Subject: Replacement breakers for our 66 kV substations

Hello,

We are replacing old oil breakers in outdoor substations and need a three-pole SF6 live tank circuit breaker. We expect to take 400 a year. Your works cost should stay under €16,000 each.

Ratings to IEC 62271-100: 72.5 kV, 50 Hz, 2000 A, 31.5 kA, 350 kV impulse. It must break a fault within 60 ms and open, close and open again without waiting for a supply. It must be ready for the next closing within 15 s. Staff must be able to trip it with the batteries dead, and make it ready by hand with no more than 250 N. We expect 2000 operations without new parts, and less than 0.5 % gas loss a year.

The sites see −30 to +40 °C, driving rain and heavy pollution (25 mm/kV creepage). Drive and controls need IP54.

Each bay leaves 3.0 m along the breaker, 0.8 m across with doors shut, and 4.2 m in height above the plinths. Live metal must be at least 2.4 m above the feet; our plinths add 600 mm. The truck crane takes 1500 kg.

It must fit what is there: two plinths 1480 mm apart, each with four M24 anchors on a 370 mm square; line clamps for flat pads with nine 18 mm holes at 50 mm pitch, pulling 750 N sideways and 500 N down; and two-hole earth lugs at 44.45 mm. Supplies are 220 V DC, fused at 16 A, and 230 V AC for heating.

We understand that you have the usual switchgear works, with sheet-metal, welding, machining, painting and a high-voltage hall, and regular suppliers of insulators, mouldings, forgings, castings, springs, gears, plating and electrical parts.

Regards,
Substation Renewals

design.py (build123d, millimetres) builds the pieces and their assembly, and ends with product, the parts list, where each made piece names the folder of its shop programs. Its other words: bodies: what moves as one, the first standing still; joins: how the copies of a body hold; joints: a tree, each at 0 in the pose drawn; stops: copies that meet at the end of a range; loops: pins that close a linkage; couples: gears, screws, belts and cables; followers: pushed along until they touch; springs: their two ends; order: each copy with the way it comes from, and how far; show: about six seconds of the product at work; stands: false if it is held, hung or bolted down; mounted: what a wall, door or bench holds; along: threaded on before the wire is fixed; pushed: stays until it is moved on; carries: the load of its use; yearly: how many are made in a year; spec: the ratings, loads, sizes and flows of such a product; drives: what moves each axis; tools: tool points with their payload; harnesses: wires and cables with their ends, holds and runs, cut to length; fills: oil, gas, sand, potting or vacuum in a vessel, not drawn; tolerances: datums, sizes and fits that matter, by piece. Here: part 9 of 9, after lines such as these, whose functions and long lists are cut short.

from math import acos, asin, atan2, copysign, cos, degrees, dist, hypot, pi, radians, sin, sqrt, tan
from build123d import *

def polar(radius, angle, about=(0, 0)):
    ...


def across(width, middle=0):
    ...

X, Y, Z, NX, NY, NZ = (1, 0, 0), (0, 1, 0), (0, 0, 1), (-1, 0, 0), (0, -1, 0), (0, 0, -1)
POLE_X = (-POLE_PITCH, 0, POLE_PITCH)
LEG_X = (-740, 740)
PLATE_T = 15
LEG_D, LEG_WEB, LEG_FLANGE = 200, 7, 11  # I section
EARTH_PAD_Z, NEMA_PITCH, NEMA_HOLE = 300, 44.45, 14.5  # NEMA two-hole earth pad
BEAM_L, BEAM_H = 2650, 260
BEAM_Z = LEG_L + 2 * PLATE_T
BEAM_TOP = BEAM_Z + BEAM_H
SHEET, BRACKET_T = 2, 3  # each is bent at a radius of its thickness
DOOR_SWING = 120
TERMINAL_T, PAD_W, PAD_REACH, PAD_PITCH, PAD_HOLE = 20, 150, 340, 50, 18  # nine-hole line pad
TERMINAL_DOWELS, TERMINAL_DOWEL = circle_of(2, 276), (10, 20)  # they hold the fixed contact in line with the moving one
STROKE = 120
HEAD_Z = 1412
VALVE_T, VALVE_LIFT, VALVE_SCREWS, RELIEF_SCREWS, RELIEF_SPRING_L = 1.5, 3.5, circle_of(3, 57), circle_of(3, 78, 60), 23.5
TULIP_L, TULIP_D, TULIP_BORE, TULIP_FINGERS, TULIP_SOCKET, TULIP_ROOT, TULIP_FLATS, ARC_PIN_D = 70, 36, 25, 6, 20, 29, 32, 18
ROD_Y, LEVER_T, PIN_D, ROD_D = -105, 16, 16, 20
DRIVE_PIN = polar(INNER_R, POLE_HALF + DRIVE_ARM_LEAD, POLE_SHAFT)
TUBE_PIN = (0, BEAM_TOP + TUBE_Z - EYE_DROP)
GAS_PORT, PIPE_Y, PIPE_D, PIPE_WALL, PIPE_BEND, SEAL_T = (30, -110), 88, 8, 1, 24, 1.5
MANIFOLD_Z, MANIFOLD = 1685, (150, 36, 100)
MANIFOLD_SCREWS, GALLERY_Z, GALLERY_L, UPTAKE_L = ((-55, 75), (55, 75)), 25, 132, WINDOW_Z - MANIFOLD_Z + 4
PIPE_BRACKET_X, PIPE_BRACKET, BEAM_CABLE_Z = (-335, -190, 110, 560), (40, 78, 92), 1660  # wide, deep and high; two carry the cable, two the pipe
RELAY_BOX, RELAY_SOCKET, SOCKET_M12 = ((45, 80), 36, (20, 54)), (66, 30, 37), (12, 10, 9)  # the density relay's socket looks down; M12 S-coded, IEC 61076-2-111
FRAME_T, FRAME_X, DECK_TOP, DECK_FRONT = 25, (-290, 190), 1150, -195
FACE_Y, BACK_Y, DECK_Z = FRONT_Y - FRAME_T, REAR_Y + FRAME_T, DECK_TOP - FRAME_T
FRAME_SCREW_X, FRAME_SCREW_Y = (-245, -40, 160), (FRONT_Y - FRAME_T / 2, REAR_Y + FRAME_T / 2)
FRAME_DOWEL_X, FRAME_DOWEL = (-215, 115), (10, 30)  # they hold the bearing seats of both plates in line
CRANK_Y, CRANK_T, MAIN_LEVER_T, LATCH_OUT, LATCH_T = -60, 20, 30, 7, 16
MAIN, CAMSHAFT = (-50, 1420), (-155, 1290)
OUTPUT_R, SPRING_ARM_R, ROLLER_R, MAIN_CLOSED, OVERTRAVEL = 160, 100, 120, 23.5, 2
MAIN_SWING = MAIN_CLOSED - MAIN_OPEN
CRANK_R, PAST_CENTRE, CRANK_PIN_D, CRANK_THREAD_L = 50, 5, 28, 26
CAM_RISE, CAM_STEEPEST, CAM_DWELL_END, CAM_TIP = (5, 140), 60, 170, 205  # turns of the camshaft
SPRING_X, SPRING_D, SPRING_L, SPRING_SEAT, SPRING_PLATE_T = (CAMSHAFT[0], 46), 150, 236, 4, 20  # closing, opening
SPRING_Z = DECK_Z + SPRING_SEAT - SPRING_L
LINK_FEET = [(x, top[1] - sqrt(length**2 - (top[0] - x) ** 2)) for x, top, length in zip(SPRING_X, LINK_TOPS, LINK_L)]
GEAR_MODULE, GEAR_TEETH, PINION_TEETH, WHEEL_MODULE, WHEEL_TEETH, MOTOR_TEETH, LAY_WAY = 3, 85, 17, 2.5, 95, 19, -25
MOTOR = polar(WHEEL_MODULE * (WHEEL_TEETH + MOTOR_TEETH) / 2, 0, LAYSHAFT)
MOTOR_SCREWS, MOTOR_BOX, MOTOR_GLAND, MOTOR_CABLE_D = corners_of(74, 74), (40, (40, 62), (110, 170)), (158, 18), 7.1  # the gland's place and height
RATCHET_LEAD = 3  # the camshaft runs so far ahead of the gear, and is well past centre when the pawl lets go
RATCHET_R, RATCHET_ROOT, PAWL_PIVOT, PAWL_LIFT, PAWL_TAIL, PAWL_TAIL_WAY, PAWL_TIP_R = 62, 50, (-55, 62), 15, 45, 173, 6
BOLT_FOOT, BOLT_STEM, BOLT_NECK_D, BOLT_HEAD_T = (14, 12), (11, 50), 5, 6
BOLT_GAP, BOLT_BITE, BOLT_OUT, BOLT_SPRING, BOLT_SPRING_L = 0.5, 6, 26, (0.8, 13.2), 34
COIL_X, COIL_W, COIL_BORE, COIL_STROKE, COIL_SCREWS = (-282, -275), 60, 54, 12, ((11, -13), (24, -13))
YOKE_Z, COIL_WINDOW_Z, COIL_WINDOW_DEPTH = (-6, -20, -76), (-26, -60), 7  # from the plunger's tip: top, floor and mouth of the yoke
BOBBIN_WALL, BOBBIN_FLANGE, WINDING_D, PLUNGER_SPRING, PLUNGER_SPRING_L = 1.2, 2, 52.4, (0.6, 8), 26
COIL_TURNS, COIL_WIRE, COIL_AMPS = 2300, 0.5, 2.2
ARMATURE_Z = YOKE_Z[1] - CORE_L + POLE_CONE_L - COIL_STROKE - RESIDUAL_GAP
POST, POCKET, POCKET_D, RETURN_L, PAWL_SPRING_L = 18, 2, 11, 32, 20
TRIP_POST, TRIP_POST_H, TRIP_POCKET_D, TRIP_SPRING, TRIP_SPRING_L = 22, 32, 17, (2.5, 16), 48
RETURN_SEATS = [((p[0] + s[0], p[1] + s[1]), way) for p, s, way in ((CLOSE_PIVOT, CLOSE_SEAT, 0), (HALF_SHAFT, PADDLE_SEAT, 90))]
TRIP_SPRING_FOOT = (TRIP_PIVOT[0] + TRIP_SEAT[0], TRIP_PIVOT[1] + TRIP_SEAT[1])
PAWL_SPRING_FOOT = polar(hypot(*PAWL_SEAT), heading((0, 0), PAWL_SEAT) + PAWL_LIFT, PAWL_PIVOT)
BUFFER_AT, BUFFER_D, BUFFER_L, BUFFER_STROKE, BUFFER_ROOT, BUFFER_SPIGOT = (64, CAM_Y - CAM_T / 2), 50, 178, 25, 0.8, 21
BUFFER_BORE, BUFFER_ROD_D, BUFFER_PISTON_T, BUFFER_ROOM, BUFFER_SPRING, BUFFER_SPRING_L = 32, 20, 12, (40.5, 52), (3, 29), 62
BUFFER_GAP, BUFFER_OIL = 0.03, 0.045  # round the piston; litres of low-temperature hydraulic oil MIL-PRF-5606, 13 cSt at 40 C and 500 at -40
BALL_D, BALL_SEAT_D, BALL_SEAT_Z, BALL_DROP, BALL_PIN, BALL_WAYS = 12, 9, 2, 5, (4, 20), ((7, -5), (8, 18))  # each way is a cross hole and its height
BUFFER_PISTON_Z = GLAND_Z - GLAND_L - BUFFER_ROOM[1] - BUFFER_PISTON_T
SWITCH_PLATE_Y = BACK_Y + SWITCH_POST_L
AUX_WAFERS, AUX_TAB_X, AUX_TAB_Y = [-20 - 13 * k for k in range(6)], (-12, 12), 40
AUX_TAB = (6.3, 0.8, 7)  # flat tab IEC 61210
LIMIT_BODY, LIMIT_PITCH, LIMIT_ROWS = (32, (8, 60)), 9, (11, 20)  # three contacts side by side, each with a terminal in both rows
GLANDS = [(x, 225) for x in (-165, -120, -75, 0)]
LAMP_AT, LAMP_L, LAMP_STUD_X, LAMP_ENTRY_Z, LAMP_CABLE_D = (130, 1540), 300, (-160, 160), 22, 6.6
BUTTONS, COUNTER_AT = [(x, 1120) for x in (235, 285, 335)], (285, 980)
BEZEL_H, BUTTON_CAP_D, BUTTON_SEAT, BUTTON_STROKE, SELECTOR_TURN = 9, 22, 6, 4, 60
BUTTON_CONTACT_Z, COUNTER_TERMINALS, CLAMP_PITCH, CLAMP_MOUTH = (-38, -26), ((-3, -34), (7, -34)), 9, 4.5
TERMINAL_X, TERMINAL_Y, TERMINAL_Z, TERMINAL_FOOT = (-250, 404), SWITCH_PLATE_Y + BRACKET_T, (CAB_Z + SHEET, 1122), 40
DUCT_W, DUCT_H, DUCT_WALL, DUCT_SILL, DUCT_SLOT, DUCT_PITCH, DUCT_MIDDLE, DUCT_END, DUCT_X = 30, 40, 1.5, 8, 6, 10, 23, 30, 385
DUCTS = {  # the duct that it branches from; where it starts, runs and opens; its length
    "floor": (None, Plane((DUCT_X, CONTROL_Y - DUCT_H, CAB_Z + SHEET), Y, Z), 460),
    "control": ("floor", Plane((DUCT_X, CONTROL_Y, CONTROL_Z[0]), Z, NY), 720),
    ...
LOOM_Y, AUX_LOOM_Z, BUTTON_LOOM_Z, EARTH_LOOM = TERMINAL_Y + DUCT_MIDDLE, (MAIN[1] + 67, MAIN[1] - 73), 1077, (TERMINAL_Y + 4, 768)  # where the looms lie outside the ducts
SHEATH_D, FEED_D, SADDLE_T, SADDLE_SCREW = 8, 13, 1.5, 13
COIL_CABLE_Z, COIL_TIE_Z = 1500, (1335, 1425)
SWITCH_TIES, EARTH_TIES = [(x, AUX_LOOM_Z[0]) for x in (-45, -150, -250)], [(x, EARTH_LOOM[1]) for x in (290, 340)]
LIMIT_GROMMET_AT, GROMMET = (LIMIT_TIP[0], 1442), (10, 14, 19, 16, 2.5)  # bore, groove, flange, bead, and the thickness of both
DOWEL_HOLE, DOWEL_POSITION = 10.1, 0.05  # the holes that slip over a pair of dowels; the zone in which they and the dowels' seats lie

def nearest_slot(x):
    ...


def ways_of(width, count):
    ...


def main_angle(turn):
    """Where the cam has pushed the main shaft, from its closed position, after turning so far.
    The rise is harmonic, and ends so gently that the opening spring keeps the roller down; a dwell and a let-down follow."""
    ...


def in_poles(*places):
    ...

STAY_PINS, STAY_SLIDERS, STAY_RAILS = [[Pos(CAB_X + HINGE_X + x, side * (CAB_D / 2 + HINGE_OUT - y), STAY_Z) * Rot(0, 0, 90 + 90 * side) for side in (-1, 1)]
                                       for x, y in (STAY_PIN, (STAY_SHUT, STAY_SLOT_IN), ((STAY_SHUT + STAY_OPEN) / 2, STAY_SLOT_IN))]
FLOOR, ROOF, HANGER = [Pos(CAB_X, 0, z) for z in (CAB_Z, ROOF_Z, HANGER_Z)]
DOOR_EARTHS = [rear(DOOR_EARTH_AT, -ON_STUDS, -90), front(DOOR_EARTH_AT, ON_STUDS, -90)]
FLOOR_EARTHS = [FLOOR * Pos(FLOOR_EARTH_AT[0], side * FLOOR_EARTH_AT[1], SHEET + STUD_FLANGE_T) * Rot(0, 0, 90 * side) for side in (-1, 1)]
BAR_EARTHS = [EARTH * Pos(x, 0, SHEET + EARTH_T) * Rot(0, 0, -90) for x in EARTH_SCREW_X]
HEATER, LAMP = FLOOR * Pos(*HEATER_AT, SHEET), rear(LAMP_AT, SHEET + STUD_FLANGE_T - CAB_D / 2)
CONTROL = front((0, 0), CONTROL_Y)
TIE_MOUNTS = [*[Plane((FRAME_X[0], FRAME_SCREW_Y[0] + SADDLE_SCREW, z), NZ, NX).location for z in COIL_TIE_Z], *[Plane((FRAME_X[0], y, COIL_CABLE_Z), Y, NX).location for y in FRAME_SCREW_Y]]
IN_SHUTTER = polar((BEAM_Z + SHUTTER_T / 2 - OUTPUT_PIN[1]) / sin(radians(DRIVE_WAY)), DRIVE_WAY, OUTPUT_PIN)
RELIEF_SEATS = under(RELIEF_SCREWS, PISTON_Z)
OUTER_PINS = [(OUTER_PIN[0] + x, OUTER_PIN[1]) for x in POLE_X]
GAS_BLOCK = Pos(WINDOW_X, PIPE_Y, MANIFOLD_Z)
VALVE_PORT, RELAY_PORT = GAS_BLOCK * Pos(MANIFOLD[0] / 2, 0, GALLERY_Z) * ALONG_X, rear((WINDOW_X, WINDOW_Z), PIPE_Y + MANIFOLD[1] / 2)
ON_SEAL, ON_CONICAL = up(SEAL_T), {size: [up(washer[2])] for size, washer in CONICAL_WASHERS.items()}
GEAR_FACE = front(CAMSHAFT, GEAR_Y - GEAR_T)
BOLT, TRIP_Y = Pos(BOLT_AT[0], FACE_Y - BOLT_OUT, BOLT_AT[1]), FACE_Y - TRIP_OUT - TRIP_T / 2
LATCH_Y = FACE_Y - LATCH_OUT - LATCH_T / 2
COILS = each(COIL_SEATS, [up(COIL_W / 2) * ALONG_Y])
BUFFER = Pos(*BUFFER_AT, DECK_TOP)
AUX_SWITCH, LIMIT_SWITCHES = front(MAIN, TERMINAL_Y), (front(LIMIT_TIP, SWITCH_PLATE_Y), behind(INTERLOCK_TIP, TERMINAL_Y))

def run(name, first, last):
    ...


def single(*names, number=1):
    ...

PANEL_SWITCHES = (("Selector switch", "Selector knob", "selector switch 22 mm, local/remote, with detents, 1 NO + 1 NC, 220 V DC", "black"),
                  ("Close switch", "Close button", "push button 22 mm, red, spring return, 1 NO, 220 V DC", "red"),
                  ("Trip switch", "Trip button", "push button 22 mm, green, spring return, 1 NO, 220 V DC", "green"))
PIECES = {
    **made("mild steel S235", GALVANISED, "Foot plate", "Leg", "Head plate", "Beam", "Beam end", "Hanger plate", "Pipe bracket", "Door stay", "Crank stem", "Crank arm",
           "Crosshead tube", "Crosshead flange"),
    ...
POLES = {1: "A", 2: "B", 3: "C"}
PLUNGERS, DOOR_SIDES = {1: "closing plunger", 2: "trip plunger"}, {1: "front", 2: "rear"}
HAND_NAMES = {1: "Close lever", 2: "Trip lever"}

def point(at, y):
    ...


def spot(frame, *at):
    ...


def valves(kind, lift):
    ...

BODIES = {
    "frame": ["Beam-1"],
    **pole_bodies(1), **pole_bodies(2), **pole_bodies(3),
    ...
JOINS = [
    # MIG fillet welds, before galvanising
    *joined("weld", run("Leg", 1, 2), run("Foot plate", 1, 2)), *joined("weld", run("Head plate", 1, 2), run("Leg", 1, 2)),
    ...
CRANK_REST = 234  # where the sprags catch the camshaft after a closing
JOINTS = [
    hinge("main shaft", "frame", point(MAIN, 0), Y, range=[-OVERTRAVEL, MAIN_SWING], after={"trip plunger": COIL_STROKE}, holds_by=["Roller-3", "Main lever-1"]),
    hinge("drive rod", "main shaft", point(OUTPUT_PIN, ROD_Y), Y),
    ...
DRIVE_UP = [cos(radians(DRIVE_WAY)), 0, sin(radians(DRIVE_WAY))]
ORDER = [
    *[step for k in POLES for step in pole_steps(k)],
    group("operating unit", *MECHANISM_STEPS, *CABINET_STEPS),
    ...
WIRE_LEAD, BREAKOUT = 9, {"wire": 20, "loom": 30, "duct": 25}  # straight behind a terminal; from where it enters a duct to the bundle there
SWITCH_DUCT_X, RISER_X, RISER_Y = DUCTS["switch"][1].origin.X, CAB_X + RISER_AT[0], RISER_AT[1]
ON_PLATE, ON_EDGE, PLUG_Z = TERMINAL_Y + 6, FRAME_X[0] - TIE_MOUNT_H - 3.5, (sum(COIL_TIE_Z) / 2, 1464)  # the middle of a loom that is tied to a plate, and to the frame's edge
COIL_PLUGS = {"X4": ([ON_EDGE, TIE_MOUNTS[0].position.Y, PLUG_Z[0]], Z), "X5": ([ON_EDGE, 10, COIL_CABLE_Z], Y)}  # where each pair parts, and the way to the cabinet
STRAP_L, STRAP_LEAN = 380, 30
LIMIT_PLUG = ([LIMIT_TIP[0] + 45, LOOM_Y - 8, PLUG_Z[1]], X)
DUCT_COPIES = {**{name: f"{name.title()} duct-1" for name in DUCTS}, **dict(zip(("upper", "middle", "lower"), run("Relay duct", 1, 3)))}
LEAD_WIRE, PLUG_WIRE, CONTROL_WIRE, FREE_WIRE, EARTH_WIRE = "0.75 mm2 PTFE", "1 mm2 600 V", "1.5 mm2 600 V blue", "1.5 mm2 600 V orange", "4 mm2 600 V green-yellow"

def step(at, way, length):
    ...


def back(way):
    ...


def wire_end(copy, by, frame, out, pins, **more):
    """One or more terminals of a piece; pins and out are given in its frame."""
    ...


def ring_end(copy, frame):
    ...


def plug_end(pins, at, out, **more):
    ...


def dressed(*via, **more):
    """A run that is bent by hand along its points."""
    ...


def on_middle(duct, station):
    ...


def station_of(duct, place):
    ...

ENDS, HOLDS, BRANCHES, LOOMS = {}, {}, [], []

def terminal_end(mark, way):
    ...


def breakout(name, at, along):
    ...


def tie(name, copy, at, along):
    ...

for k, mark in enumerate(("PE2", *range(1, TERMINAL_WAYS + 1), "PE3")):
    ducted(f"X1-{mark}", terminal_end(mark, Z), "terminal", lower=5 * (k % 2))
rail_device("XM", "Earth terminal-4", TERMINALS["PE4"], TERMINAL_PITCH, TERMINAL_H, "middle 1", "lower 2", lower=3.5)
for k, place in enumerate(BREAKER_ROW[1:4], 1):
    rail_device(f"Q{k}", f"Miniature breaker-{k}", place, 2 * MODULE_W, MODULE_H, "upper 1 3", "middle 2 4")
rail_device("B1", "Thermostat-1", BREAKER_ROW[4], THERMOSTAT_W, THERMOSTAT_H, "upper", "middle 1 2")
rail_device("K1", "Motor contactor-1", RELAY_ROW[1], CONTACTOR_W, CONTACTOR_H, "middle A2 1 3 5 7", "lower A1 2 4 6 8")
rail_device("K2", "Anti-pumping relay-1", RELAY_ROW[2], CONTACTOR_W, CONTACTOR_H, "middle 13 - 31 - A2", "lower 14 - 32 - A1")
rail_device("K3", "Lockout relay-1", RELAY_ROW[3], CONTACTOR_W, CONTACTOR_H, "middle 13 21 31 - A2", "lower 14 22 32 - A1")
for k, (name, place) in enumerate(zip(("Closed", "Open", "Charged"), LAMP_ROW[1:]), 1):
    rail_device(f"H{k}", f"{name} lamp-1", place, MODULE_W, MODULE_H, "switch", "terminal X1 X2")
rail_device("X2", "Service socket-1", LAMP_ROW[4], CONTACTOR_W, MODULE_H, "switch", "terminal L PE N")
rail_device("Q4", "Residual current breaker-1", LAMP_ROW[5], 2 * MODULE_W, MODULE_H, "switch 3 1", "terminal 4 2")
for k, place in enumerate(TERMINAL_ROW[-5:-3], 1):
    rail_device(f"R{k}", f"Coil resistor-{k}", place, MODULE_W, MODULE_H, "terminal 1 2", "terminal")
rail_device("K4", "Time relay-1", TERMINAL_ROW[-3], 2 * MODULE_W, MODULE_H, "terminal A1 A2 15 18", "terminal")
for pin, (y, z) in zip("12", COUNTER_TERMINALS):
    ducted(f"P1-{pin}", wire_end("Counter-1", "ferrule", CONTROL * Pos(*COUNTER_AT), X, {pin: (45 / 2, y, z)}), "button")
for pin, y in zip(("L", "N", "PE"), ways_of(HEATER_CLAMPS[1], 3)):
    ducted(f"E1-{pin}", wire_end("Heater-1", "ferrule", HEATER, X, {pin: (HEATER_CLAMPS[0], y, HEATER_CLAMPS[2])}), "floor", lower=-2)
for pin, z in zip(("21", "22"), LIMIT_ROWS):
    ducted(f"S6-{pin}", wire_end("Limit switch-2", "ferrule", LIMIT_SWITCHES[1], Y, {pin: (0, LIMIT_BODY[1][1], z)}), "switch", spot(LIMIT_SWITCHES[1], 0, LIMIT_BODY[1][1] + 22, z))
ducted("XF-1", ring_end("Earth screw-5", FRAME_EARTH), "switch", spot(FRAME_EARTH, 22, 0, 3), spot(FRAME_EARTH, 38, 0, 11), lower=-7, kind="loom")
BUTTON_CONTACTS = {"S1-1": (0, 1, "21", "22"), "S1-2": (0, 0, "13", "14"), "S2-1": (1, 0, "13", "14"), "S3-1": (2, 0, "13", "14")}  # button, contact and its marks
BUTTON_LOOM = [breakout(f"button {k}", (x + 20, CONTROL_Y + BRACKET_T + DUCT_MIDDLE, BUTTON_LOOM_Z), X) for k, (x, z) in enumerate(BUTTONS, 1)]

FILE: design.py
for name, (k, contact, *pins) in BUTTON_CONTACTS.items():
    ENDS[name] = wire_end(f"{PANEL_SWITCHES[k][0]}-1", "ferrule", CONTROL * Pos(*BUTTONS[k]), NY, {pin: (x, -10, BUTTON_CONTACT_Z[contact]) for pin, x in zip(pins, across(CLAMP_PITCH))})
    LOOMS.append(dressed(name, [*ENDS[name]["at"][:2], BUTTON_LOOM_Z], BUTTON_LOOM[k]))
LOOMS += [dressed(*pair, cover="ties") for pair in zip(BUTTON_LOOM, BUTTON_LOOM[1:])]
BRANCHES.append(("button", "loom", list(BUTTON_CONTACTS), dressed(BUTTON_LOOM[-1], on_middle("button", station_of("button", (0, 0, BUTTON_LOOM_Z))))))

# the auxiliary switch has fully insulated receptacles; its make contacts gather above it, its break contacts below
for name, side, z, marks in zip(("make", "break"), (1, -1), AUX_LOOM_Z, ("34", "12")):
    breakout(name, (SWITCH_DUCT_X - 35, LOOM_Y, z), X)
    for k, wafer in enumerate(AUX_WAFERS, 1):
        tabs = {f"{k}{mark}": (x, side * (AUX_TAB_Y - AUX_TAB[2]), wafer) for mark, x in zip(marks, AUX_TAB_X)}
        ENDS[f"S4-{name}{k}"] = wire_end("Auxiliary switch-1", "spade 6.3", AUX_SWITCH, (0, side, 0), tabs, row=X)
        y = TERMINAL_Y - wafer
        LOOMS.append(dressed(f"S4-{name}{k}", [MAIN[0], y, z], [MAIN[0] + 22, y, z], [SWITCH_DUCT_X - 45, LOOM_Y, z], name))
    carried = [end for end in ENDS if end.startswith(f"S4-{name}")] + ["X3", *COIL_PLUGS] * (side > 0)
    BRANCHES.append(("switch", "loom", carried, dressed(name, [SWITCH_DUCT_X, LOOM_Y, z])))

# the mechanism's loom goes along the switch plate and the frame's left edge to the plugs of limit switch and coils
ENDS["X3"] = plug_end("2x3", *LIMIT_PLUG, mates="Limit switch.X3")
for (name, (at, way)), coil in zip(COIL_PLUGS.items(), ("Closing coil", "Trip coil")):
    ENDS[name] = plug_end("2", at, way, mates=f"{coil}.{name}", keyed="each is tied where it reaches only its own mate")
PLATE_TIES = [tie(f"plate tie {k}", "Switch plate-1", (x, ON_PLATE, z), X) for k, (x, z) in enumerate(SWITCH_TIES, 1)]
LOOMS += [
    dressed("make", [SWITCH_DUCT_X - 45, LOOM_Y, AUX_LOOM_Z[0]], [SWITCH_TIES[0][0] + 15, ON_PLATE, AUX_LOOM_Z[0]], PLATE_TIES[0], cover="sleeve"),
    dressed("X3", step(*LIMIT_PLUG, 20), [SWITCH_TIES[0][0] - 14, ON_PLATE, AUX_LOOM_Z[0]], PLATE_TIES[0]),
    dressed(*PLATE_TIES, [ON_EDGE, ON_PLATE, AUX_LOOM_Z[0]], [ON_EDGE, BACK_Y + 15, COIL_CABLE_Z], tie("rear tie", "Tie mount-4", (ON_EDGE, FRAME_SCREW_Y[1], COIL_CABLE_Z), Y), cover="sleeve"),
    dressed("rear tie", "X5", cover="sleeve"),
    dressed("rear tie", [ON_EDGE, FRAME_SCREW_Y[1] - 20, COIL_CABLE_Z], [ON_EDGE, 25, PLUG_Z[1]], [*COIL_PLUGS["X4"][0][:2], PLUG_Z[1]],
            tie("front tie", "Tie mount-2", (*COIL_PLUGS["X4"][0][:2], COIL_TIE_Z[1]), Z), "X4", cover="sleeve"),
]

# the earth bar's wires run along the foot of the terminal plate
for k, lug in enumerate(BAR_EARTHS[1:], 2):
    ENDS[f"XE-{k}"] = ring_end(f"Earth screw-{k}", lug)
    LOOMS.append(dressed(f"XE-{k}", spot(lug, 25, 0, 3), [lug.position.X, *EARTH_LOOM], tie("earth tie 1", "Terminal plate-1", (EARTH_TIES[0][0], *EARTH_LOOM), X)))
LOOMS.append(dressed("earth tie 1", tie("earth tie 2", "Terminal plate-1", (EARTH_TIES[1][0], *EARTH_LOOM), X)))
BRANCHES.append(("floor", "loom", ["XE-2", "XE-3", "XE-4"], dressed("earth tie 2", [DUCT_X, *EARTH_LOOM])))

# the sheaths of the three cables end in the mouths of the ducts; the density relay's plug is fitted once its cable has passed the riser gland
MOTOR_OUTLET, LAMP_OUTLET = [MOTOR[0], FACE_Y - MOTOR_GLAND[0], MOTOR[1] + MOTOR_BOX[1][1] + MOTOR_GLAND[1]], spot(LAMP, LAMP_L / 2, 0, LAMP_ENTRY_Z)
RELAY_MOUTH = spot(RELAY_PORT * ON_SEAL, *RELAY_SOCKET)
ENDS.update({
    "M1": {"on": "Motor case-1", "by": "screw", "at": MOTOR_OUTLET, "out": Z},
    "E2": {"on": "Cabinet lamp-1", "by": "spring", "at": LAMP_OUTLET, "out": X},
    "B2": {"on": "Density relay-1", "by": "M12 power 4", "at": RELAY_MOUTH, "out": NZ, "row": X, "fitted_in_place": True, "after": "Saddle screw-2"},
})
for name, duct in (("W1", "middle"), ("W2", "control"), ("W3", "switch")):
    ENDS[name] = {"by": "strip", "at": on_middle(duct, DUCTS[duct][2] - 5), "along": back(DUCTS[duct][1].x_dir)}
    BRANCHES.append((duct, "loom", [name], dressed(name)))
HOLDS["riser"] = {"by": "Riser gland-1", "at": [RISER_X, RISER_Y, BEAM_Z + 5], "along": Z}
for k, x in enumerate(PIPE_BRACKET_X[:2], 1):
    HOLDS[f"beam clip {k}"] = {"by": f"Saddle clip-{k}", "at": [x, PIPE_Y, BEAM_CABLE_Z], "along": X, "after": f"Saddle screw-{k}"}
LOOMS += [
    ["M1", 105, "W1"], ["E2", 146, "W2"],
    ["B2", 195, "beam clip 1", 146, "beam clip 2", 300, "riser", 155, "W3"],
]

# ---- Nets: name, wire, amps, and the terminals that it joins one after the other
NETS = [
    ("L", "2.5 mm2 600 V brown", 0.5, "X1.1 Q3.1"), ("N", "2.5 mm2 600 V light blue", 0.5, "X1.3 Q3.3"),
    ("L", "2.5 mm2 600 V brown", 6, "X1.2 Q4.1"), ("N", "2.5 mm2 600 V light blue", 6, "X1.4 Q4.3"),
    ("SOCKET L", "2.5 mm2 600 V brown", 6, "Q4.2 X2.L"), ("SOCKET N", "2.5 mm2 600 V light blue", 6, "Q4.4 X2.N"), ("PE", "2.5 mm2 600 V green-yellow", 0, "X1.PE3 X2.PE"),
    ("HEAT L", "1.5 mm2 600 V brown", 0.45, "Q3.2 B1.1"), ("HEATER", "1.5 mm2 silicone brown", 0.45, "B1.2 E1.L"), ("HEAT N", "1.5 mm2 silicone light blue", 0.45, "Q3.4 E1.N"),
    ("HEAT L", "1.5 mm2 brown", 0.03, "W2.1 Q3.2"), ("HEAT N", "1.5 mm2 light blue", 0.03, "W2.2 Q3.4"),
    ("PE", "1.5 mm2 silicone green-yellow", 0, "XE.2 E1.PE"), ("PE", EARTH_WIRE, 0, "XE.3 XM.2"), ("PE", EARTH_WIRE, 0, "XE.4 XF.1"),
    # motor: two poles of the contactor break each line; it holds while the closing spring is not charged and the hand crank is out
    ("MOTOR IN+", "2.5 mm2 600 V black", 4.3, "X1.5 Q1.1"), ("MOTOR IN-", "2.5 mm2 600 V black", 4.3, "X1.6 Q1.3"),
    *[(net, "1.5 mm2 600 V black", 4.3, chain) for net, chain in (("MOTOR+", "Q1.2 K1.1"), ("MOTOR-", "Q1.4 K1.3"), ("LINK+", "K1.2 K1.6"), ("LINK-", "K1.4 K1.8"))],
    ("M+", "1.5 mm2 brown", 4.3, "W1.1 K1.5"), ("M-", "1.5 mm2 light blue", 4.3, "W1.2 K1.7"), ("PE", "1.5 mm2 green-yellow", 0, "W1.3 XM.1"),
    ("MOTOR+", f"{PLUG_WIRE} black", 0.03, "K1.1 X3.1"), ("UNCHARGED", f"{PLUG_WIRE} black", 0.03, "X3.4 S6.21"),
    ("CHARGE", "1.5 mm2 600 V black", 0.03, "S6.22 K1.A1"), ("MOTOR-", "1.5 mm2 600 V black", 0.03, "K1.A2 K1.3"),
    # control supply and selector: LOCAL feeds the buttons and cuts the remote close (19); the protection's trip (20) always passes
    ("CONTROL IN+", "2.5 mm2 600 V blue", 2.4, "X1.7 Q2.1"), ("CONTROL IN-", "2.5 mm2 600 V blue", 2.4, "X1.8 Q2.3"),
    ("PLUS", CONTROL_WIRE, 2.4, "X1.9 Q2.2 K3.13 S1.13"), ("MINUS", CONTROL_WIRE, 2.4, "X1.14 Q2.4"), ("MINUS", CONTROL_WIRE, 0.07, "Q2.4 K3.A2 K2.A2 P1.2"),
    ("LOCAL", CONTROL_WIRE, 2.2, "S1.14 S2.13 S3.13"), ("REMOTE CLOSE", CONTROL_WIRE, 2.2, "X1.19 S1.21"),
    # closing: not pumping, gas in order, spring charged, breaker open
    ("CLOSE", CONTROL_WIRE, 2.2, "S1.22 S2.14 K2.31"), ("CLOSE 1", CONTROL_WIRE, 2.2, "K2.32 K3.22"),
    *[(net, f"{PLUG_WIRE} blue", 2.2, chain) for net, chain in (("CLOSE 2", "K3.21 X3.2"), ("CLOSE 3", "X3.5 S4.11"), ("Y1+", "S4.12 X4.1"), ("Y1-", "X4.2 R1.1"))],
    ("MINUS", CONTROL_WIRE, 2.2, "R1.2 X1.15"),
    # anti-pumping: the relay holds itself for as long as the closing order stands; the time relay picks it up if the order has not moved the breaker
    *[(net, CONTROL_WIRE, 0.03, chain) for net, chain in (("CLOSE", "K2.31 K2.13 S4.13"), ("CLOSE", "S1.22 K4.15 K4.A1"), ("PUMPING", "S4.14 K2.A1 K2.14 K4.18"), ("MINUS", "K4.A2 X1.18"))],
    # tripping: gas in order, breaker closed
    ("TRIP", CONTROL_WIRE, 2.2, "S3.14 K3.31 X1.20"), ("TRIP 1", CONTROL_WIRE, 2.2, "K3.32 S4.23"),
    ("Y2+", f"{PLUG_WIRE} red", 2.2, "S4.24 X5.1"), ("Y2-", f"{PLUG_WIRE} red", 2.2, "X5.2 R2.1"), ("MINUS", CONTROL_WIRE, 2.2, "R2.2 X1.16"),
    # gas alarm and lockout
    ("PLUS", "1.5 mm2 brown", 0.06, "W3.1 X1.10"), ("GAS ALARM", "1.5 mm2 black", 0.03, "W3.2 X1.21"), ("GAS LOW", "1.5 mm2 grey", 0.03, "W3.3 X1.37"), ("PE", "1.5 mm2 green-yellow", 0, "W3.4 X1.PE2"),
    ("GAS LOW", CONTROL_WIRE, 0.03, "X1.38 K3.A1"), ("LOCKED OUT", CONTROL_WIRE, 0.03, "K3.14 X1.22"),
    # lamps and counter
    *[(net, CONTROL_WIRE, 0.02, chain) for net, chain in (("PLUS", "X1.11 S4.33"), ("PLUS", "X1.12 S4.31"), ("CLOSED", "S4.34 H1.X1 P1.1"), ("OPEN", "S4.32 H2.X1"), ("MINUS", "H3.X2 H2.X2 H1.X2 X1.17"))],
    ("PLUS", f"{PLUG_WIRE} blue", 0.01, "X1.13 X3.3"), ("CHARGED", f"{PLUG_WIRE} blue", 0.01, "X3.6 H3.X1"),
    # free contacts, which the station feeds
    *[(f"AUX {pin}", FREE_WIRE, 1, f"S4.{pin} X1.{k}") for k, pin in enumerate((43, 44, 41, 42, 53, 54, 51, 52, 63, 64, 61, 62, 21, 22), 23)],
]
PINS = {f"{name.split('-')[0]}.{pin}": f"{name}.{pin}" for name, end in ENDS.items() for pin in end.get("pins", ())} | {name.replace("-", "."): f"{name}.1" for name, end in ENDS.items() if end["by"] == "ring M6"}
WIRES = [[net, PINS.get(a, a), PINS.get(b, b), wire, amps] for net, wire, amps, chain in NETS for a, b in zip(chain.split(), chain.split()[1:])]


def sheathed(kind, d, start, strip):
    """A cable whose cores go on as the wires that leave its strip."""
    cores = [[net, a.split(".")[1], a.split(".")[1], wire.split("mm2 ")[1], amps] for net, a, b, wire, amps in WIRES if a.split(".")[0] == strip]
    return {"kind": kind, "d": d, "from": start, "to": strip, "cores": cores}


def duct_runs():
    """The bundles in the ducts. Each branch, and each duct that leaves another, turns the way that most of its wires go and meets the bundle at a breakout."""
    pairs = [(a.split(".")[0], b.split(".")[0]) for _, a, b, *_ in WIRES]
    branches, runs = list(BRANCHES), []
    for duct in reversed(DUCTS):
        parent, plane, _ = DUCTS[duct]
        here = [(station_of(duct, branch["via"][-1] if branch["via"][1:] else ENDS[branch["via"][0]]["at"]), kind, ends, branch) for name, kind, ends, branch in branches if name == duct]
        entry, meeting = {end: station for station, kind, ends, branch in here for end in ends}, {}
        for station, kind, ends, branch in here:
            onward = sum(copysign(1, entry.get(b, -DUCT_W) - station) for pair in pairs for a, b in (pair, pair[::-1]) if a in ends and b not in ends)
            meeting.setdefault(nearest_slot(max(station + copysign(BREAKOUT[kind], onward or -1), 0)), []).append(branch)
        outermost, bundle = [], []
        for station in sorted(meeting, reverse=True):
            outermost += meeting[station]
            if bundle or len(outermost) > 1:
                bundle.append(breakout(f"{duct} {station:.0f}", on_middle(duct, station), list(plane.x_dir)))
                runs, outermost = runs + [dressed(*branch["via"], bundle[-1]) for branch in outermost], []
        spans = [sorted(entry.get(end, -DUCT_W) for end in pair) for pair in pairs]
        stretches = sorted(zip(bundle, bundle[1:]), key=lambda holds: sum(near < station_of(duct, HOLDS[holds[1]]["at"]) + DUCT_PITCH / 2 < far for near, far in spans))
        runs += [dressed(*holds) for holds in stretches[:-1]] + [dressed(*holds, **{"in": DUCT_COPIES[duct]}) for holds in stretches[-1:]]  # a duct is sized by its fullest stretch
        if parent:
            branches.append((parent, "duct", list(entry), dressed(*(bundle[-1:] or outermost[0]["via"]), on_middle(parent, station_of(parent, on_middle(duct, 0))))))
    return runs


def coil_harness(name, k, plug, mount, *points):
    """A coil's leads leave by the window of its yoke, and part at a plug so that the release can be changed."""
    at, way = COIL_PLUGS[plug]
    x, y, z = spot(COILS[k - 1], -8, -WINDING_D / 2 - 0.5, sum(COIL_WINDOW_Z) / 2)
    side, held = COIL_X[k - 1] - COIL_W / 2 - 5, list(TIE_MOUNTS[mount - 1].position)
    return {"name": name, "after": f"Tie mount screw-{mount}",
            "ends": {f"Y{k}": {"on": f"Coil winding-{k}", "by": "lead", "at": [x, y, z], "out": NX, "row": Z, "pitch": 2}, plug: plug_end("2", at, back(way), mates=f"Cabinet.{plug}", keyed=ENDS[plug]["keyed"])},
            "holds": {"tie": {"tie": f"Tie mount-{mount}", "at": [ON_EDGE + 1, *held[1:]], "along": way}},
            "runs": [dressed(f"Y{k}", [side, y, z], *[[side + dx, y + dy, z + dz] for dx, dy, dz in points], step([ON_EDGE + 1, *held[1:]], way, -16), "tie", plug, cover="sleeve")],
            "wires": [[f"Y{k}{pole}", f"Y{k}.{pin}", f"{plug}.{pin}", f"{LEAD_WIRE} {colour}", COIL_AMPS] for pin, pole, colour in ((1, "+", "red"), (2, "-", "black"))]}


def station_cable(name, k, kind, cores):
    """It is laid on site, with its screen earthed in the brass gland; cores are (net, terminal, colour, amps)."""
    gland = spot(FLOOR, *GLANDS[k - 1], 0)
    ends = {f"X1-{mark}": terminal_end(mark, NZ) for net, mark, *_ in cores}
    return {"name": name, "after": "Leg bolt-8", "ends": {"station": {"by": "open", "at": step(gland, NZ, 28), "out": Z}, "W": {"by": "strip", "at": step(gland, Z, 14), "along": Z}, **ends},
            "holds": {"gland": {"by": f"Cable gland-{k}", "at": step(gland, NZ, 10), "along": Z}},
            "runs": [["station", 18, "gland", 24, "W"], *[dressed("W", step(gland, Z, 30), *[step(step(gland, Z, 52), Y, 25)] * ("PE" in mark), step(end["at"], NZ, 20), mark) for mark, end in ends.items()]],
            "cables": [{"kind": kind, "d": FEED_D, "from": "station", "to": "W", "cores": [[net, str(pin), str(pin), colour, amps] for pin, (net, mark, colour, amps) in enumerate(cores, 1)]}],
            "wires": [[net, f"W.{pin}", f"X1-{mark}.{mark}", f"{kind.split()[0].split('x')[1]} mm2 {colour}", amps] for pin, (net, mark, colour, amps) in enumerate(cores, 1)]}


def door_strap(k, side):
    """The lug on the door leans toward the hinge."""
    floor, door, lean = FLOOR_EARTHS[k - 1], DOOR_EARTHS[k - 1], Rot(0, 0, STRAP_LEAN if side == "front" else -STRAP_LEAN)
    return {"name": f"{side.title()} door strap", "ends": {"floor": ring_end(f"Weld stud-{k + 4}", floor), "door": ring_end(f"Weld stud-{k}", door * lean)},
            "runs": [["floor", STRAP_L, step(spot(floor, 32, 0, 0), Z, 60), step(spot(door, 90, 0, 70), X, 30), "door"]], "wires": [["PE", "floor.1", "door.1", "6 mm2 flex green-yellow", 0]]}


LIMIT_CONTACTS = (("MOTOR+", "UNCHARGED", 13, "black", 0.03), ("CLOSE 2", "CLOSE 3", 21, "blue", 2.2), ("PLUS", "CHARGED", 31, "blue", 0.01))  # nets, first mark, colour and amps
LIMIT_ENDS = {f"S5-{k}": wire_end("Limit switch-1", "ferrule", LIMIT_SWITCHES[0], Y, {str(contact[2] + row): (x, LIMIT_BODY[1][1], z) for row, z in enumerate(LIMIT_ROWS)})
              for k, (contact, x) in enumerate(zip(LIMIT_CONTACTS, ways_of(3 * LIMIT_PITCH, 3)), 1)}
GROMMET_AT = [LIMIT_GROMMET_AT[0], SWITCH_PLATE_Y + BRACKET_T / 2, LIMIT_GROMMET_AT[1]]

HARNESSES = [
    {"name": "Limit switch", "after": "Switch screw-4", "ends": {**LIMIT_ENDS, "X3": plug_end("2x3", LIMIT_PLUG[0], NX, mates="Cabinet.X3")},
     "holds": {"grommet": {"by": "Grommet-1", "at": GROMMET_AT, "along": Y}},
     "runs": [*[dressed(name, [GROMMET_AT[0], end["at"][1], GROMMET_AT[2]], "grommet") for name, end in LIMIT_ENDS.items()],
              dressed("grommet", [GROMMET_AT[0], LOOM_Y - 4, GROMMET_AT[2]], [GROMMET_AT[0] + 8, *LIMIT_PLUG[0][1:]], "X3")],
     "wires": [[net, f"S5-{k}.{mark + row}", f"X3.{k + 3 * row}", f"{PLUG_WIRE} {colour}", amps] for k, (*nets, mark, colour, amps) in enumerate(LIMIT_CONTACTS, 1) for row, net in enumerate(nets)]},
    coil_harness("Closing coil", 1, "X4", 1, (0, 70, 0)),
    coil_harness("Trip coil", 2, "X5", 3, (0, 22, 0), (0, 30, 52)),
    {"name": "Cabinet", "after": "Motor screw-4", "runs": LOOMS + duct_runs(), "ends": ENDS, "holds": HOLDS, "wires": WIRES,
     "cables": [sheathed("3x1.5 cable", MOTOR_CABLE_D, "M1", "W1"), sheathed("2x1.5 cable", LAMP_CABLE_D, "E2", "W2"), sheathed("4x1.5 cable", SHEATH_D, "B2", "W3")]},
    {"name": "Earth link", "after": "Motor screw-4", "ends": {"XE-1": ring_end("Earth screw-1", BAR_EARTHS[0]), "X1-PE3": terminal_end("PE3", NZ)},
     "runs": [dressed("XE-1", spot(BAR_EARTHS[0], 36, 0, 3), step(terminal_end("PE3", NZ)["at"], NZ, 25), "X1-PE3")], "wires": [["PE", "XE-1.1", "X1-PE3.PE3", EARTH_WIRE, 0]]},
    *[door_strap(k, side) for k, side in DOOR_SIDES.items()],
    station_cable("Heating supply", 1, "3x2.5 screened cable", [("PE", "PE1", "green-yellow", 0), ("L", 1, "brown", 6.5), ("N", 3, "light blue", 6.5)]),
    station_cable("Motor supply", 2, "3x2.5 screened cable", [("PE", "PE2", "green-yellow", 0), ("MOTOR IN+", 5, "brown", 4.3), ("MOTOR IN-", 6, "grey", 4.3)]),
    station_cable("Control supply", 3, "2x2.5 screened cable", [("CONTROL IN+", 7, "brown", 2.4), ("CONTROL IN-", 8, "grey", 2.4)]),
    station_cable("Orders and signals", 4, "12x1.5 screened cable", [(net, mark, "black", amps) for net, mark, amps in (
        ("PLUS", 13, 2.2), ("MINUS", 18, 0.03), ("REMOTE CLOSE", 19, 2.2), ("TRIP", 20, 2.2), ("GAS ALARM", 21, 0.03), ("LOCKED OUT", 22, 0.03),
        *[(f"AUX {pin}", k, 1) for k, pin in enumerate((43, 44, 41, 42, 53, 54), 23)])]),
]

DOWELLED = {
    "Spring deck": [(x, y, FRAME_T / 2) for x in FRAME_DOWEL_X for y in FRAME_SCREW_Y],
    **dict.fromkeys(("Front plate", "Rear plate"), [(x, DECK_TOP + FRAME_DOWEL[1] / 4, FRAME_T / 2) for x in FRAME_DOWEL_X]),
    "Chamber flange": [(x, y, TERMINAL_DOWEL[1] / 4) for x, y in TERMINAL_DOWELS],
    **dict.fromkeys(("Lower terminal", "Upper terminal"), [(x, y, TERMINAL_T / 2) for x, y in TERMINAL_DOWELS]),
}

product = {
    "name": "Outdoor SF6 live tank circuit breaker 72.5 kV",
    "yearly": 400,
    "pieces": PIECES,
    "tolerances": {name: {"features": [{"at": list(at), "position": DOWEL_POSITION} for at in holes]} for name, holes in DOWELLED.items()},
    "bodies": BODIES,
    "joins": JOINS,
    "joints": JOINTS,
    "loops": [
        {"between": ["drive rod", "pole shaft B"], "at": point(DRIVE_PIN, ROD_Y), "axis": Y},
        {"between": ["drive rod", "rod shutter"], "type": "slot", "at": point(IN_SHUTTER, ROD_Y), "axis": Y, "along": DRIVE_UP},
        {"between": ["pull rod", "pole shaft A"], "at": point(OUTER_PINS[0], ROD_Y), "axis": Y},
        {"between": ["pull rod", "pole shaft C"], "at": point(OUTER_PINS[2], ROD_Y), "axis": Y},
        *[{"between": [f"insulating rod {pole}", f"contact {pole}"], "at": [x, 0, TUBE_PIN[1]], "axis": Y} for x, pole in zip(POLE_X, POLES.values())],
        *[{"between": [f"{name} link", f"{name} plate"], "at": point(at, ROD_Y), "axis": Y} for name, at in zip(("closing", "opening"), LINK_FEET)],
        *[{"between": ["frame", f"{side} stay"], "type": "slot", "at": list(pin.position), "axis": Z, "along": X} for side, pin in zip(DOOR_SIDES.values(), STAY_SLIDERS)],
    ],

    "couples": [
        {"follows": "layshaft", "drive": "charging gear", "ratio": -GEAR_TEETH / PINION_TEETH, "between": ["Lay pinion-1", "Charging gear-1"]},
        {"follows": "motor", "drive": "layshaft", "ratio": -WHEEL_TEETH / MOTOR_TEETH, "between": ["Motor pinion-1", "Lay wheel-1"]},
    ],
    "followers": [
        {"joint": "pawl", "between": ["Pawl-1", "Ratchet-1", "Stop pin-2"], "toward": -1},
        {"joint": "closing latch", "between": ["Closing latch-1", "Stud roller-1", "Push pin-1", "Latch stop-1"], "toward": -1},
        {"joint": "trip latch", "between": ["Roller-3", "Main lever-1"], "toward": -1},
        {"joint": "interlock bolt", "between": ["Interlock bolt-1", "Trip latch-1", "Closing latch-1"], "toward": -1},
        *[{"joint": name.lower(), "between": single("Hand toe", "Coil armature", number=k), "toward": 1} for k, name in HAND_NAMES.items()],
        {"joint": "half shaft", "between": ["Trip paddle-1", "Push pin-2"], "toward": -1},
        {"joint": "buffer", "between": ["Buffer piston-1", "Roller-2"], "toward": 1},
        {"joint": "limit plunger", "between": ["Limit plunger-1", "Switch cam-1"], "toward": -1},
        {"joint": "main shaft", "between": ["Roller-1", "Closing cam-1"], "pushed": True},
    ],
    "stops": [
        {"joint": "main shaft", "at": -OVERTRAVEL, "between": ["Main lever-1", "Stop pin-1"]},
        *[stop for k, pole in POLES.items() for stop in (
            {"joint": f"refill valve {pole}", "at": 0, "between": [f"Check valve plate-{2 * k - 1}", f"Piston-{k}"]},
            {"joint": f"refill valve {pole}", "at": VALVE_LIFT, "between": [f"Check valve plate-{2 * k - 1}", f"Valve screw-{6 * k - 5}"]},
            {"joint": f"transfer valve {pole}", "at": 0, "between": [f"Check valve plate-{2 * k}", f"Partition-{k}"]},
            {"joint": f"transfer valve {pole}", "at": VALVE_LIFT, "between": [f"Check valve plate-{2 * k}", f"Valve screw-{6 * k}"]},
            {"joint": f"relief valve {pole}", "at": 0, "between": [f"Relief valve plate-{k}", f"Piston-{k}"]},
            {"joint": f"relief valve {pole}", "at": -VALVE_LIFT, "between": [f"Relief valve plate-{k}", f"Relief stop screw-{3 * k}"]})],
        *[stop for k, name in PLUNGERS.items() for stop in (
            {"joint": name, "at": 0, "between": single("Pin collar", "Coil core", number=k)},
            {"joint": name, "at": COIL_STROKE, "between": single("Coil armature", "Coil cover", number=k)})],
        *[{"joint": name.lower(), "at": 0, "between": [f"{name}-1", f"Lever stop screw-{k}"]} for k, name in HAND_NAMES.items()],
        {"joint": "buffer valve", "at": 0, "between": ["Buffer ball-1", "Ball pin-1"]},
        {"joint": "buffer valve", "at": BALL_DROP, "between": ["Buffer ball-1", "Buffer piston-1"]},
        {"joint": "buffer", "at": 0, "between": ["Buffer piston-1", "Buffer gland-1"]},
        {"joint": "buffer", "at": -BUFFER_STROKE, "between": ["Buffer piston-1", "Buffer cylinder-1"]},
        {"joint": "front door", "at": DOOR_SWING, "between": ["Hinge strap-1", "Hinge base-1"]},
        {"joint": "rear door", "at": DOOR_SWING, "between": ["Hinge strap-3", "Hinge base-3"]},
    ],
    "springs": [
        *[{"copy": f"{name.title()} spring-1", "from": [f"{name} plate", [x, ROD_Y, SPRING_Z]], "to": ["frame", [x, ROD_Y, SPRING_Z + SPRING_L]]}
          for name, x in zip(("closing", "opening"), SPRING_X)],
        *[{"copy": f"Return spring-{k + 1}", "from": [body, point(seat, LATCH_Y)], "to": ["frame", point(polar(RETURN_L, way, seat), LATCH_Y)]}
          for k, (body, (seat, way)) in enumerate(zip(("closing latch", "half shaft"), RETURN_SEATS))],
        {"copy": "Trip spring-1", "from": ["trip latch", point(TRIP_SPRING_FOOT, TRIP_Y)], "to": ["frame", point(polar(TRIP_SPRING_L, 90, TRIP_SPRING_FOOT), TRIP_Y)]},
        {"copy": "Interlock spring-1", "from": ["interlock bolt", spot(BOLT, 0, 0, BOLT_FOOT[1])], "to": ["frame", spot(BOLT, 0, 0, BOLT_FOOT[1] + BOLT_SPRING_L)]},
        *[{"copy": f"Relief spring-{k + 1}", "from": [f"relief valve {POLES[k // 3 + 1]}", spot(seat, 0, 0, VALVE_T)], "to": ["frame", spot(seat, 0, 0, VALVE_T + RELIEF_SPRING_L)]}
          for k, seat in enumerate(in_poles(*RELIEF_SEATS))],
        *[{"copy": f"Plunger spring-{k}", "from": [name, spot(coil, 0, 0, ARMATURE_Z)], "to": ["frame", spot(coil, 0, 0, ARMATURE_Z + PLUNGER_SPRING_L)]}
          for (k, name), coil in zip(PLUNGERS.items(), COILS)],
        {"copy": "Buffer spring-1", "from": ["buffer", spot(BUFFER, 0, 0, BUFFER_PISTON_Z)], "to": ["frame", spot(BUFFER, 0, 0, BUFFER_PISTON_Z - BUFFER_SPRING_L)]},
        {"copy": "Pawl spring-1", "from": ["pawl", spot(GEAR_FACE, *PAWL_SPRING_FOOT, LATCH_OUT + LATCH_T / 2)],
         "to": ["charging gear", spot(GEAR_FACE, *polar(PAWL_SPRING_L, 90 + PAWL_LIFT, PAWL_SPRING_FOOT), LATCH_OUT + LATCH_T / 2)]},
    ],
    "drives": [
        # 40 N m at 120 rpm through 25:1 at 90 %: one turn in 12.5 s, against 810 N m at most; sprags and one-way bearing hold the load
        {"joint": "charging gear", "by": ["Motor case-1", "Motor shaft-1"], "rated": 900, "peak": 1800, "speed": 28.8, "brake": True},
        *[{"joint": name, "by": single("Coil winding", "Coil armature", number=k), "rated": 155, "peak": 230, "speed": 1500, "brake": False} for k, name in PLUNGERS.items()],
    ],
    "tools": [{"on": f"Tulip-{k}", "at": [x, 0, BEAM_TOP + HEAD_Z + TULIP_L], "payload_kg": 0} for k, x in zip(POLES, POLE_X)],
    "harnesses": HARNESSES,
    "fills": [*[{"in": f"Chamber porcelain-{k}", "of": "SF6 gas", "litres": 39} for k in POLES], {"in": "Buffer cylinder-1", "of": "mineral oil", "litres": BUFFER_OIL}],
    "carries": [{"on": [f"{side} terminal-{k}"], "newtons": 500} for side in ("Upper", "Lower") for k in POLES],
    "stands": False,
    "mounted": run("Foot plate", 1, 2),
    "order": ORDER,
    "show": [
        {"move": {"upper handle": 90, "lower handle": 90, "rear handle": 90}, "seconds": 0.4},
        {"move": {"front door": 110, "rear door": 110}, "seconds": 1},
        {"move": {"trip button": BUTTON_STROKE, "trip plunger": COIL_STROKE}, "seconds": 0.2},
        {"move": {"main shaft": MAIN_SWING, "trip button": 0, **valves("transfer", VALVE_LIFT)}, "seconds": 0.7},
        {"move": {"close button": BUTTON_STROKE, "closing plunger": COIL_STROKE, **valves("transfer", 0)}, "seconds": 0.4},
        *[{"move": {"camshaft": turn, "main shaft": min(-main_angle(min(turn + 2, CAM_DWELL_END)), MAIN_SWING), **valves("refill", VALVE_LIFT)}, "seconds": 0.08, "steady": True}
          for turn in range(10, 180, 16)],
        {"move": {"camshaft": CRANK_REST, "main shaft": 0, "trip plunger": 0, "closing plunger": 0, "close button": 0, **valves("refill", 0)}, "seconds": 0.2},
        {"move": {"charging gear": CRANK_REST - RATCHET_LEAD}, "seconds": 1.5, "steady": True},
        {"move": {"charging gear": 360 - PAST_CENTRE - RATCHET_LEAD, "camshaft": 360 - PAST_CENTRE}, "seconds": 0.8, "steady": True},
        {"move": {"charging gear": 360, "camshaft": 360}, "seconds": 0.1, "steady": True},
    ],
    "spec": {
        "size": [BEAM_L, 2 * PAD_REACH, 3800], "grams": 1200000,
        "volts": 72500, "amps": 2000, "hz": 50, "ka": 31.5, "bil_kv": 350, "watts_lost": 480, "cooling": "AN", "ip": "IP54", "hot": {"Heater-1": 60},
        "mates": [
            ["Terminal rail-1", "DIN rail"], ["Control rail-1", "DIN rail"], ["Miniature breaker-1", "DIN foot"],
            ["Control plate-1", "22 mm hole", spot(CONTROL, *BUTTONS[1], 0), NY], ["Control plate-1", "cutout 48", spot(CONTROL, *COUNTER_AT, 0), NY],
            ["Floor-1", "gland hole M25", spot(FLOOR, *GLANDS[0], 0), NZ],
            ["Leg-2", "NEMA pad 2", [LEG_X[1] + LEG_WEB / 2, 0, PLATE_T + EARTH_PAD_Z], X],
        ],
        "swap": {"pull": Z, "grip": "Upper terminal-1", "release": "Top flange bolt-1", "live": False, "tools": True},
        "work": [{"drive": "main shaft", "by": "spring", "out": "contact B", "travel": STROKE, "newtons": 2000}],
        "loads": [{"on": "Upper terminal-1", "newtons": 750, "way": Y}, {"in": "Chamber porcelain-1", "bar": 4}, {"in": "Crank housing-1", "bar": 4}],
        "flows": [{"of": "SF6 gas", "bar": 4, "in": spot(GAS_BLOCK, MANIFOLD[0] / 2 - 14, 0, GALLERY_Z), "out": [POLE_X[0] + GAS_PORT[0], 30, BEAM_TOP + GAS_PORT[1]], "bore": 4}],
    },
}
